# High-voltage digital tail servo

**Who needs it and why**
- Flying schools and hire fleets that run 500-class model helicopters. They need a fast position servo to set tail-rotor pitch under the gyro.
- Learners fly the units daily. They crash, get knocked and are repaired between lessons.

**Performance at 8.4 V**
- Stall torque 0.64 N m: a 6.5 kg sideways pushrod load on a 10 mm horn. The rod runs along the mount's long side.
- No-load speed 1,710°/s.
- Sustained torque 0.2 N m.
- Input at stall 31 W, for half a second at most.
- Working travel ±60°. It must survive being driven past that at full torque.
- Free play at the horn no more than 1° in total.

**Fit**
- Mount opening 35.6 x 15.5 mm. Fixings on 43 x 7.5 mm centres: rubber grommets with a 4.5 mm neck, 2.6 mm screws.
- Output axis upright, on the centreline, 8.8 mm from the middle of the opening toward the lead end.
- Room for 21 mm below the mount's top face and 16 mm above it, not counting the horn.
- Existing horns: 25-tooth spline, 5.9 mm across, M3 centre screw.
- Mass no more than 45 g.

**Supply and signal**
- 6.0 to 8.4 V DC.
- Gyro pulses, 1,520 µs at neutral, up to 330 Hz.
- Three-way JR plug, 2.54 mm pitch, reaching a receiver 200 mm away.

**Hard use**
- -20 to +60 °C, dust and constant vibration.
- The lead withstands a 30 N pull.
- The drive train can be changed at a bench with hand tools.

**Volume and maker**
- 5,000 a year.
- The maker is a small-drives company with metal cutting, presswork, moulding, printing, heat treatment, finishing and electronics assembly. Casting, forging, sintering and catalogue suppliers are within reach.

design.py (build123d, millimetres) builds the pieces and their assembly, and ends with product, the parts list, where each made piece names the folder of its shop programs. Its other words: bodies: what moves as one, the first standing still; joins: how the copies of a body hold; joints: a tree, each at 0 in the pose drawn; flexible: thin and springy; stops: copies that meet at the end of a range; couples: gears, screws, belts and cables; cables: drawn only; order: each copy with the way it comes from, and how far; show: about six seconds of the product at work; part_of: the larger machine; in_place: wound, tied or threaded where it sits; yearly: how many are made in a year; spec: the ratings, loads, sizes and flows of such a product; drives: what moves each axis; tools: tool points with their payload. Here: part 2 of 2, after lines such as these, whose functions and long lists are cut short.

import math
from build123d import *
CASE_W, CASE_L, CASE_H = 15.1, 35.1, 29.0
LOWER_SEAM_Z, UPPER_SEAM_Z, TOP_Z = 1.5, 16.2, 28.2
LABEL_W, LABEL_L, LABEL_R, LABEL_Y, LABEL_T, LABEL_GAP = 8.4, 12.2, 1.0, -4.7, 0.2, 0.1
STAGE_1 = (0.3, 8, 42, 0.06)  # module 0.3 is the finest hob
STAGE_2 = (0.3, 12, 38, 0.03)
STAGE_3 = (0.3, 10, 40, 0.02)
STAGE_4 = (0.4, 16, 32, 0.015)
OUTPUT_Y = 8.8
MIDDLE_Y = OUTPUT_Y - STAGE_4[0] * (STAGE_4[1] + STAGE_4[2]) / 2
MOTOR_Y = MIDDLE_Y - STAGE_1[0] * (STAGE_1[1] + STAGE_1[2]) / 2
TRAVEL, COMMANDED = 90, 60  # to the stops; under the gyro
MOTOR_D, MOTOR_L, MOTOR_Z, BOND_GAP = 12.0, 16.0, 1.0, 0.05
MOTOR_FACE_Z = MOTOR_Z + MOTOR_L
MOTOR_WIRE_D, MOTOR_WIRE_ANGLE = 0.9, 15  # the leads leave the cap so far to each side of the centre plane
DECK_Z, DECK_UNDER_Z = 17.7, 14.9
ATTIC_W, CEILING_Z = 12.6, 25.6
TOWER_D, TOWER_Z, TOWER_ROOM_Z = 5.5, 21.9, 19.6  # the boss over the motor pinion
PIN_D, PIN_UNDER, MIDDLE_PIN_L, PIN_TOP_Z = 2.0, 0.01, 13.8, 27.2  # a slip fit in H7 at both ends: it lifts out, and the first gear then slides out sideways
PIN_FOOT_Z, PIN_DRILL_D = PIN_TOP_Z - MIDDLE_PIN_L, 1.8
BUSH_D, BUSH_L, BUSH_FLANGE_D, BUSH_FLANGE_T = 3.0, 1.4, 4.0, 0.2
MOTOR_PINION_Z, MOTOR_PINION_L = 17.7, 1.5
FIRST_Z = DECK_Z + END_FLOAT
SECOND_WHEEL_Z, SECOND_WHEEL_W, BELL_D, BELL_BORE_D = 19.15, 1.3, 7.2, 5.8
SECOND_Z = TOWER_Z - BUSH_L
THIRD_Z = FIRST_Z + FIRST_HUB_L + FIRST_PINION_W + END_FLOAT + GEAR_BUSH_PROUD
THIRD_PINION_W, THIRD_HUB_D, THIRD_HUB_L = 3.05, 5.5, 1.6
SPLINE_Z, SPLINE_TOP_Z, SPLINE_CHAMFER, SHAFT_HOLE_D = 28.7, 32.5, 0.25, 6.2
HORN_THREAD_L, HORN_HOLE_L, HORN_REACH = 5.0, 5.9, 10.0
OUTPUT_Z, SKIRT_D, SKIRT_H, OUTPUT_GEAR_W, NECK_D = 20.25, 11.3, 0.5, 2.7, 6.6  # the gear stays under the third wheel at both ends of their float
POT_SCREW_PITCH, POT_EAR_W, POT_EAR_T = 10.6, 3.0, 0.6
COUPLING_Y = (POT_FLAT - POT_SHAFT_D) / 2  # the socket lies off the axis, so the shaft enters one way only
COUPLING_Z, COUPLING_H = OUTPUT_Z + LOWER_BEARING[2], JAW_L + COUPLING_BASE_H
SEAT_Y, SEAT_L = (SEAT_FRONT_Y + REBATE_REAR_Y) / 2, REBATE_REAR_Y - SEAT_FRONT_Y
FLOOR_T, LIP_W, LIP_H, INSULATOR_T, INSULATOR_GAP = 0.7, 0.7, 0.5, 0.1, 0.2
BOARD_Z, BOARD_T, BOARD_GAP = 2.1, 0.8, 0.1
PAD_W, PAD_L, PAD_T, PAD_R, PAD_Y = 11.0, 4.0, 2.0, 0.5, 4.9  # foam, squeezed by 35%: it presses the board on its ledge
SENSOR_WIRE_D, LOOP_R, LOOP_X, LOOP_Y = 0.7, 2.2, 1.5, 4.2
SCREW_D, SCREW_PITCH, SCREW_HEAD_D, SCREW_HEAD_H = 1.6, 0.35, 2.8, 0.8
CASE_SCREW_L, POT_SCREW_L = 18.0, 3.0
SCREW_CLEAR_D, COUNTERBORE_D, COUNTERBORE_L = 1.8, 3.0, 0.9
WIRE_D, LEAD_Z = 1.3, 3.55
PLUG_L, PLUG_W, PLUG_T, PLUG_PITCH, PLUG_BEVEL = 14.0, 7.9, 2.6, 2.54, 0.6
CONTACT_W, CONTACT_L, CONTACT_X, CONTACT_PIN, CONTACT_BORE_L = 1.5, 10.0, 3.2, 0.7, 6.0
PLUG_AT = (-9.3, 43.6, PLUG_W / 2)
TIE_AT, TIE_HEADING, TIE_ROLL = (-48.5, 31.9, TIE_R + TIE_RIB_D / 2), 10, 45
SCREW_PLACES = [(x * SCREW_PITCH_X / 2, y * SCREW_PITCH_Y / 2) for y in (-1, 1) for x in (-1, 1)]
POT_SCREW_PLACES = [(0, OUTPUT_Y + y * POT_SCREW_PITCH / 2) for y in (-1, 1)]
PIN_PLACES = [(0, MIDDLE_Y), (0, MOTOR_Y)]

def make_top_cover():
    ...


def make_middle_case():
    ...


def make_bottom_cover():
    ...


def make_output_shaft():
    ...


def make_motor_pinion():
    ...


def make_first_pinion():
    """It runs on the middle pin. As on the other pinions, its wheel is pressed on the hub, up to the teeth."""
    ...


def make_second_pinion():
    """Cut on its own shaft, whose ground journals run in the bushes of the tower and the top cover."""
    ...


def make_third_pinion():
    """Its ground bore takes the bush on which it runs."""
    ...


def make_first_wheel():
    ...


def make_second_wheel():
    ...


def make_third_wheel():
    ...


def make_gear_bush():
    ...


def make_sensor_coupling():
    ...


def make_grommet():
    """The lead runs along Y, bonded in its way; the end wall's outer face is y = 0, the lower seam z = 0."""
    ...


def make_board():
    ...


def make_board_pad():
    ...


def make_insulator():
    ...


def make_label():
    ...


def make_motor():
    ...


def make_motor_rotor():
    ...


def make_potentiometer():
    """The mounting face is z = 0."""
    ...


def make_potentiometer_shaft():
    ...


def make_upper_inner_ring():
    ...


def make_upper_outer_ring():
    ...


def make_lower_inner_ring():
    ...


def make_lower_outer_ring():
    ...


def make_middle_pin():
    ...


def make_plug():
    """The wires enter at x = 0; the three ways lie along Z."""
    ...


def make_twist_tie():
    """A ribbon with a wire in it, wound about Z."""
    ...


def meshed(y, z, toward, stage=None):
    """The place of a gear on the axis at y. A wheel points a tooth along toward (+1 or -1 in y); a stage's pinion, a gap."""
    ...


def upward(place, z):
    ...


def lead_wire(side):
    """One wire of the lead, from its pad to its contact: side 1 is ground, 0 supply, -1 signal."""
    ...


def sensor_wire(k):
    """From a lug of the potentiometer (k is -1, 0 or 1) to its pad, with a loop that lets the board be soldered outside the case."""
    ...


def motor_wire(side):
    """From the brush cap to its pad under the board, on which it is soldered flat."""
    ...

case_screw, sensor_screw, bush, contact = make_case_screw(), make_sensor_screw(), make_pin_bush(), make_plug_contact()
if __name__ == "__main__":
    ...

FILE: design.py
    assembly = Compound(children=[
        Location((0, 0, LOWER_SEAM_Z)) * make_middle_case(),  # Middle case-1
        Location((0, 0, UPPER_SEAM_Z)) * make_top_cover(),  # Top cover-1
        Location((0, 0, 0)) * make_bottom_cover(),  # Bottom cover-1
        Location((0, LABEL_Y, TOP_Z - LABEL_T)) * make_label(),  # Label-1
        *[upward(place, COUNTERBORE_L) * case_screw for place in SCREW_PLACES],  # Case screw
        Location((0, MOTOR_Y, MOTOR_Z)) * make_motor(),  # Motor-1
        Location((0, MOTOR_Y, MOTOR_FACE_Z)) * make_motor_rotor(),  # Motor rotor-1
        meshed(MOTOR_Y, MOTOR_PINION_Z, 1, STAGE_1) * make_motor_pinion(),  # Motor pinion-1
        meshed(MIDDLE_Y, FIRST_Z, -1) * make_first_wheel(),  # First wheel-1
        meshed(MIDDLE_Y, FIRST_Z, -1, STAGE_2) * make_first_pinion(),  # First pinion-1
        meshed(MOTOR_Y, SECOND_WHEEL_Z, 1) * make_second_wheel(),  # Second wheel-1
        meshed(MOTOR_Y, SECOND_Z, 1, STAGE_3) * make_second_pinion(),  # Second pinion-1
        meshed(MIDDLE_Y, THIRD_Z + THIRD_PINION_W, -1) * make_third_wheel(),  # Third wheel-1
        meshed(MIDDLE_Y, THIRD_Z, 1, STAGE_4) * make_third_pinion(),  # Third pinion-1
        Location((0, OUTPUT_Y, OUTPUT_Z)) * make_output_shaft(),  # Output shaft-1
        Location((0, OUTPUT_Y + COUPLING_Y, COUPLING_Z)) * make_sensor_coupling(),  # Sensor coupling-1
        Location((0, MIDDLE_Y, PIN_FOOT_Z)) * make_middle_pin(),  # Middle pin-1
        upward((0, MIDDLE_Y), THIRD_Z + THIRD_PINION_W + THIRD_HUB_L) * make_gear_bush(),  # Gear bush-1
        *[Location((*place, CEILING_Z - BUSH_FLANGE_T)) * bush for place in PIN_PLACES],  # Pin bush
        upward((0, MOTOR_Y), TOWER_Z + BUSH_FLANGE_T) * bush,  # Pin bush-3
        Location((0, OUTPUT_Y, CEILING_Z)) * make_upper_inner_ring(),  # Upper inner ring-1
        Location((0, OUTPUT_Y, CEILING_Z)) * make_upper_outer_ring(),  # Upper outer ring-1
        Location((0, OUTPUT_Y, OUTPUT_Z)) * make_lower_inner_ring(),  # Lower inner ring-1
        Location((0, OUTPUT_Y, OUTPUT_Z)) * make_lower_outer_ring(),  # Lower outer ring-1
        Location((0, OUTPUT_Y, DECK_UNDER_Z)) * make_potentiometer(),  # Potentiometer-1
        Location((0, OUTPUT_Y, DECK_UNDER_Z)) * make_potentiometer_shaft(),  # Potentiometer shaft-1
        *[upward(place, DECK_UNDER_Z - POT_EAR_T) * sensor_screw for place in POT_SCREW_PLACES],  # Sensor screw
        Location((0, 0, BOARD_Z)) * make_board(),  # Control board-1
        Location((0, SEAT_Y, FLOOR_T)) * make_insulator(),  # Insulator-1
        Location((0, PAD_Y, FLOOR_T + INSULATOR_T)) * make_board_pad(),  # Board pad-1
        Location((0, CASE_L / 2, LOWER_SEAM_Z)) * make_grommet(),  # Grommet-1
        Location(PLUG_AT) * make_plug(),  # Plug-1
        *[Location(PLUG_AT) * Location((CONTACT_X, 0, k * PLUG_PITCH)) * contact for k in (-1, 0, 1)],  # Plug contact
        Location(TIE_AT, (0, 0, TIE_HEADING)) * Rotation(0, 90, TIE_ROLL) * make_twist_tie(),  # Twist tie-1
    ])

ALUMINIUM, GEAR_STEEL, BRONZE = "aluminium 6061-T6", "case-hardening steel 16MnCr5", "phosphor bronze"
TOUGH_STEEL = "alloy steel 42CrMo4"  # cut as sold, at 30 HRC: no quench follows the reamer and the hob
MOTOR = "coreless DC motor 12 x 16, knurled shaft 1, red and blue leads, 8.4 V, 38200 rpm, 7.5 mNm and 3.7 A stalled"
POT = "servo potentiometer 5k linear, 220 degrees, D shaft 2"
PLUG = "JR servo plug, 3-way 2.54, gold-plated crimp contacts, 8.4 V, 3 A lasting and 5 A briefly"
UPPER, LOWER = "miniature ball bearing MR106 6 x 10 x 2.5, open", "miniature ball bearing 618/4 4 x 9 x 2.5, open"
UP, DOWN = [0, 0, 1], [0, 0, -1]


def screw_entry(length):
    return {"bought": f"precision pan head screw JCIS 10-70 type 3 M1.6x{length:g}, cross recess, thread-locking patch", "material": "steel", "finish": "blackened steel",
            "threads": [{"male": True, "d": SCREW_D, "pitch": SCREW_PITCH, "from": [0, 0, 0], "to": [0, 0, -length]}]}


def hinge(name, y, **more):
    return {"name": name, "type": "hinge", "on": "case", "moves": name, "at": [0, y, OUTPUT_Z], "axis": UP, **more}


def couple(follows, drive, stage, pinion, wheel):
    return {"follows": follows, "drive": drive, "ratio": -stage[2] / stage[1], "between": [pinion, wheel]}


def put(copies, way, travel):
    return {"put": copies, "from": way, "travel": travel}


product = {
    "name": "Mini high-voltage digital tail servo",
    "yearly": 5000,
    "part_of": "model helicopter",
    "pieces": {
        "Top cover": {"folder": "top_cover", "material": ALUMINIUM, "finish": "#2b2b2d anodised aluminium"},
        "Middle case": {"folder": "middle_case", "material": ALUMINIUM, "finish": "#58585a anodised aluminium"},
        "Bottom cover": {"folder": "bottom_cover", "material": ALUMINIUM, "finish": "#2b2b2d anodised aluminium"},
        "Label": {"folder": "label", "material": "PET", "finish": "#e0a81c plastic"},  # printed in black with the hot-surface sign
        "Output shaft": {"folder": "output_shaft", "material": GEAR_STEEL, "finish": "nickel"},
        "Third wheel": {"folder": "third_wheel", "material": GEAR_STEEL, "finish": "steel"},
        "Third pinion": {"folder": "third_pinion", "material": GEAR_STEEL, "finish": "steel"},
        "Second wheel": {"folder": "second_wheel", "material": TOUGH_STEEL, "finish": "steel"},
        "Second pinion": {"folder": "second_pinion", "material": GEAR_STEEL, "finish": "steel"},
        "First wheel": {"folder": "first_wheel", "material": "aluminium 7075-T6", "finish": "#6b6660 anodised aluminium"},
        "First pinion": {"folder": "first_pinion", "material": GEAR_STEEL, "finish": "steel"},
        "Motor pinion": {"folder": "motor_pinion", "material": "brass C360", "finish": "brass"},
        "Pin bush": {"folder": "pin_bush", "material": BRONZE, "finish": "bronze"},
        "Gear bush": {"folder": "gear_bush", "material": BRONZE, "finish": "bronze"},
        "Sensor coupling": {"folder": "sensor_coupling", "material": "acetal (POM)", "finish": "white plastic"},
        "Board pad": {"folder": "board_pad", "material": "foam", "finish": "black rubber"},
        "Grommet": {"folder": "grommet", "material": "rubber NBR", "finish": "black rubber"},
        "Insulator": {"folder": "insulator", "material": "PET", "finish": "white plastic"},
        "Control board": {"folder": "control_board", "material": "FR4", "finish": "green plastic"},
        "Motor": {"bought": MOTOR, "material": "steel", "finish": "nickel", "grams": 7.6},
        "Motor rotor": {"bought": MOTOR, "material": "steel", "finish": "steel", "grams": 0.1},  # the shaft only; the cup is weighed with the can
        "Potentiometer": {"bought": POT, "material": "PBT-GF30", "finish": "black plastic", "grams": 0.5},
        "Potentiometer shaft": {"bought": POT, "material": "brass", "finish": "brass", "grams": 0.3},
        "Upper inner ring": {"bought": UPPER, "material": "bearing steel 100Cr6", "finish": "steel", "grams": 0.25},
        "Upper outer ring": {"bought": UPPER, "material": "bearing steel 100Cr6", "finish": "steel", "grams": 0.3},
        "Lower inner ring": {"bought": LOWER, "material": "bearing steel 100Cr6", "finish": "steel", "grams": 0.3},
        "Lower outer ring": {"bought": LOWER, "material": "bearing steel 100Cr6", "finish": "steel", "grams": 0.35},
        "Middle pin": {"bought": f"hardened needle roller DIN 5402-3 {PIN_D:g} x {MIDDLE_PIN_L:g}, lapped, sort -8/-10 microns", "material": "bearing steel 100Cr6", "finish": "steel"},
        "Case screw": screw_entry(CASE_SCREW_L),
        "Sensor screw": screw_entry(POT_SCREW_L),
        "Plug": {"bought": PLUG, "material": "PA6", "finish": "#38383a plastic", "grams": 0.25},
        "Plug contact": {"bought": PLUG, "material": BRONZE, "finish": "gold", "grams": 0.07},
        "Twist tie": {"bought": "twist tie 3.2 x 45, PVC on steel wire", "material": "PVC", "finish": "#303032 plastic", "grams": 0.18, "flexible": True},
    },
    "bodies": {
        "case": ["Middle case-1"],
        "output": ["Output shaft-1", "Sensor coupling-1", "Potentiometer shaft-1", "Upper inner ring-1", "Lower outer ring-1"],
        "third gear": ["Third wheel-1", "Third pinion-1", "Gear bush-1"],
        "second gear": ["Second wheel-1", "Second pinion-1"],
        "first gear": ["First wheel-1", "First pinion-1"],
        "rotor": ["Motor rotor-1", "Motor pinion-1"],
    },
    "joins": [
        ["Motor pinion-1", "Motor rotor-1", "press"],
        ["First wheel-1", "First pinion-1", "press"],
        ["Second wheel-1", "Second pinion-1", "press"],
        ["Third wheel-1", "Third pinion-1", "press"],
        ["Gear bush-1", "Third pinion-1", "press"],
        ["Sensor coupling-1", "Output shaft-1", "press"],
        ["Lower outer ring-1", "Output shaft-1", "press"],
        ["Upper outer ring-1", "Top cover-1", "press"],
        ["Pin bush-1", "Top cover-1", "press"],
        ["Pin bush-2", "Top cover-1", "press"],
        ["Pin bush-3", "Middle case-1", "press"],
        ["Motor-1", "Middle case-1", "glue"],
        ["Label-1", "Top cover-1", "glue"],
        ["Insulator-1", "Bottom cover-1", "glue"],
        ["Board pad-1", "Insulator-1", "glue"],
    ],
    "joints": [
        hinge("output", OUTPUT_Y, range=[-TRAVEL, TRAVEL]),
        hinge("third gear", MIDDLE_Y),
        hinge("second gear", MOTOR_Y),
        hinge("first gear", MIDDLE_Y),
        hinge("rotor", MOTOR_Y),
    ],
    "stops": [{"joint": "output", "at": side * TRAVEL, "between": ["Output shaft-1", "Middle case-1"]} for side in (-1, 1)],
    "couples": [
        couple("third gear", "output", STAGE_4, "Third pinion-1", "Output shaft-1"),
        couple("second gear", "third gear", STAGE_3, "Second pinion-1", "Third wheel-1"),
        couple("first gear", "second gear", STAGE_2, "First pinion-1", "Second wheel-1"),
        couple("rotor", "first gear", STAGE_1, "Motor pinion-1", "First wheel-1"),
    ],
    # 7.5 mNm x 133 x 0.65 = 0.65 N m stalled, with poor lubrication; 38200 rpm / 133 = 60 degrees in 0.035 s. Rated is an estimate: a third of stall, in wind. In still air at 60 degrees C the thermistor leaves 0.115 N m.
    "drives": [{"joint": "output", "by": ["Motor-1", "Motor rotor-1"], "rated": 0.2, "peak": 0.64, "speed": 1710, "brake": False}],
    # The load is not a weight but a pushrod's sideways 6.5 kg at stall, on a 10 mm horn that is packed loose and not drawn
    "tools": [{"on": "Output shaft-1", "at": [HORN_REACH, OUTPUT_Y, SPLINE_TOP_Z], "payload_kg": 6.5}],
    # Rails: VIN, 6.0 to 8.4 V and 3.7 A stalled, from the receiver by the red and black wires; +3V3, 10 mA, from regulator U2.
    # Motor: H-bridge Q1 to Q4 (5 A, 20 A in pulses), by its red and blue leads. Potentiometer: three wires to +3V3, ground and the ADC of U1.
    # Pulse input: the white wire, through R1 to U1. No brake, fan or stop button: taking the supply away stops the drive.
    # Overload: when the angle stands off its target for half a second, U1 cuts the bridge's duty to a tenth: 3 W, as at the rated torque.
    # Current: read by shunt R2, 10 milliohms; U1 limits it by the cosine of the horn's angle, but never below a tenth of stall.
    # Heat: thermistor RT1, to the ADC of U1, which eases the mean current down to hold it to 85 degrees C.
    "cables": [
        *[{"d": WIRE_D, "finish": f"{colour} plastic", "through": lead_wire(side)} for side, colour in ((1, "black"), (0, "red"), (-1, "white"))],
        *[{"d": SENSOR_WIRE_D, "finish": f"{colour} plastic", "through": sensor_wire(k)} for k, colour in ((-1, "black"), (0, "yellow"), (1, "red"))],
        *[{"d": MOTOR_WIRE_D, "finish": f"{colour} plastic", "through": motor_wire(side)} for side, colour in ((-1, "red"), (1, "blue"))],
    ],
    # Solid bronze closes as it is pressed in, so each bush is sized last: reamed to 2 H7 after pressing, washed and gauged. Only the bearings' outer rings are pressed, on the bench.
    "order": [
        {"put": ["Middle case-1"]},
        put(["Pin bush-3"], UP, 4),  # then reamed, while the case is empty
        put(["Potentiometer-1", "Potentiometer shaft-1"], DOWN, 25),  # set to mid travel, its flat toward the lead
        put(["Sensor screw-1", "Sensor screw-2"], DOWN, 18),
        put(["Grommet-1"], DOWN, 8),  # bonded to the lead with cyanoacrylate, good for 50 N
        put(["Control board-1"], DOWN, 6),  # with a dab of heat-conducting silicone on its thermistor
        # The pinion is pressed on against an anvil under the shaft's tail. The motor goes in dry, is turned until its leads lie on their pads, and is then bonded with a wicking adhesive.
        {"group": "motor", "steps": [{"put": ["Motor-1", "Motor rotor-1"]}, put(["Motor pinion-1"], UP, 4)]},
        put(["@motor"], DOWN, 20),
        {"group": "gear 1", "steps": [{"put": ["First pinion-1"]}, put(["First wheel-1"], DOWN, 4)]},
        {"put": ["@gear 1"], "path": [[0, 0.6, 0], [16, 0, 0]]},
        put(["Middle pin-1"], UP, 10),
        {"group": "gear 2", "steps": [{"put": ["Second pinion-1"]}, put(["Second wheel-1"], DOWN, 6)]},
        put(["@gear 2"], UP, 10),
        {"group": "output gear", "steps": [{"put": ["Output shaft-1"]}, put(["Sensor coupling-1"], DOWN, 10), put(["Lower inner ring-1", "Lower outer ring-1"], DOWN, 6)]},
        put(["@output gear"], UP, 12),  # the post centres it before the fork meets the potentiometer's shaft
        {"group": "gear 3", "steps": [{"put": ["Third pinion-1"]}, put(["Third wheel-1"], UP, 4), put(["Gear bush-1"], UP, 6)]},  # the bush is reamed once both are pressed
        put(["@gear 3"], UP, 14),
        {"group": "top", "steps": [{"put": ["Top cover-1"]}, put(["Pin bush-1", "Pin bush-2"], DOWN, 12), put(["Upper inner ring-1", "Upper outer ring-1"], DOWN, 14)]},  # the bushes are reamed before the bearing goes in
        put(["@top"], UP, 18),
        {"group": "bottom", "steps": [{"put": ["Bottom cover-1"]}, put(["Insulator-1"], UP, 4), put(["Board pad-1"], UP, 4)]},
        put(["@bottom"], DOWN, 6),
        put([f"Case screw-{k}" for k in (1, 2, 3, 4)], DOWN, 20),
        put(["Label-1"], UP, 6),
        put(["Plug-1", "Plug contact-1", "Plug contact-2", "Plug contact-3"], UP, 10),
        {"put": ["Twist tie-1"], "in_place": "wound"},
    ],
    "show": [
        {"move": {"output": COMMANDED}, "seconds": 1.2},
        {"move": {"output": -COMMANDED}, "seconds": 2},
        {"move": {"output": COMMANDED / 3}, "seconds": 1.2},
        {"move": {"output": -COMMANDED / 3}, "seconds": 0.8},
        {"move": {"output": 0}, "seconds": 0.8},
    ],
    "spec": {
        "grams": 41.5,  # with the lead's wires
        "volts": 8.4,
        "watts": 31,  # stalled, for half a second at most
        "loads": [{"joint": "output", "newton_metres": 0.64}],
    },
}
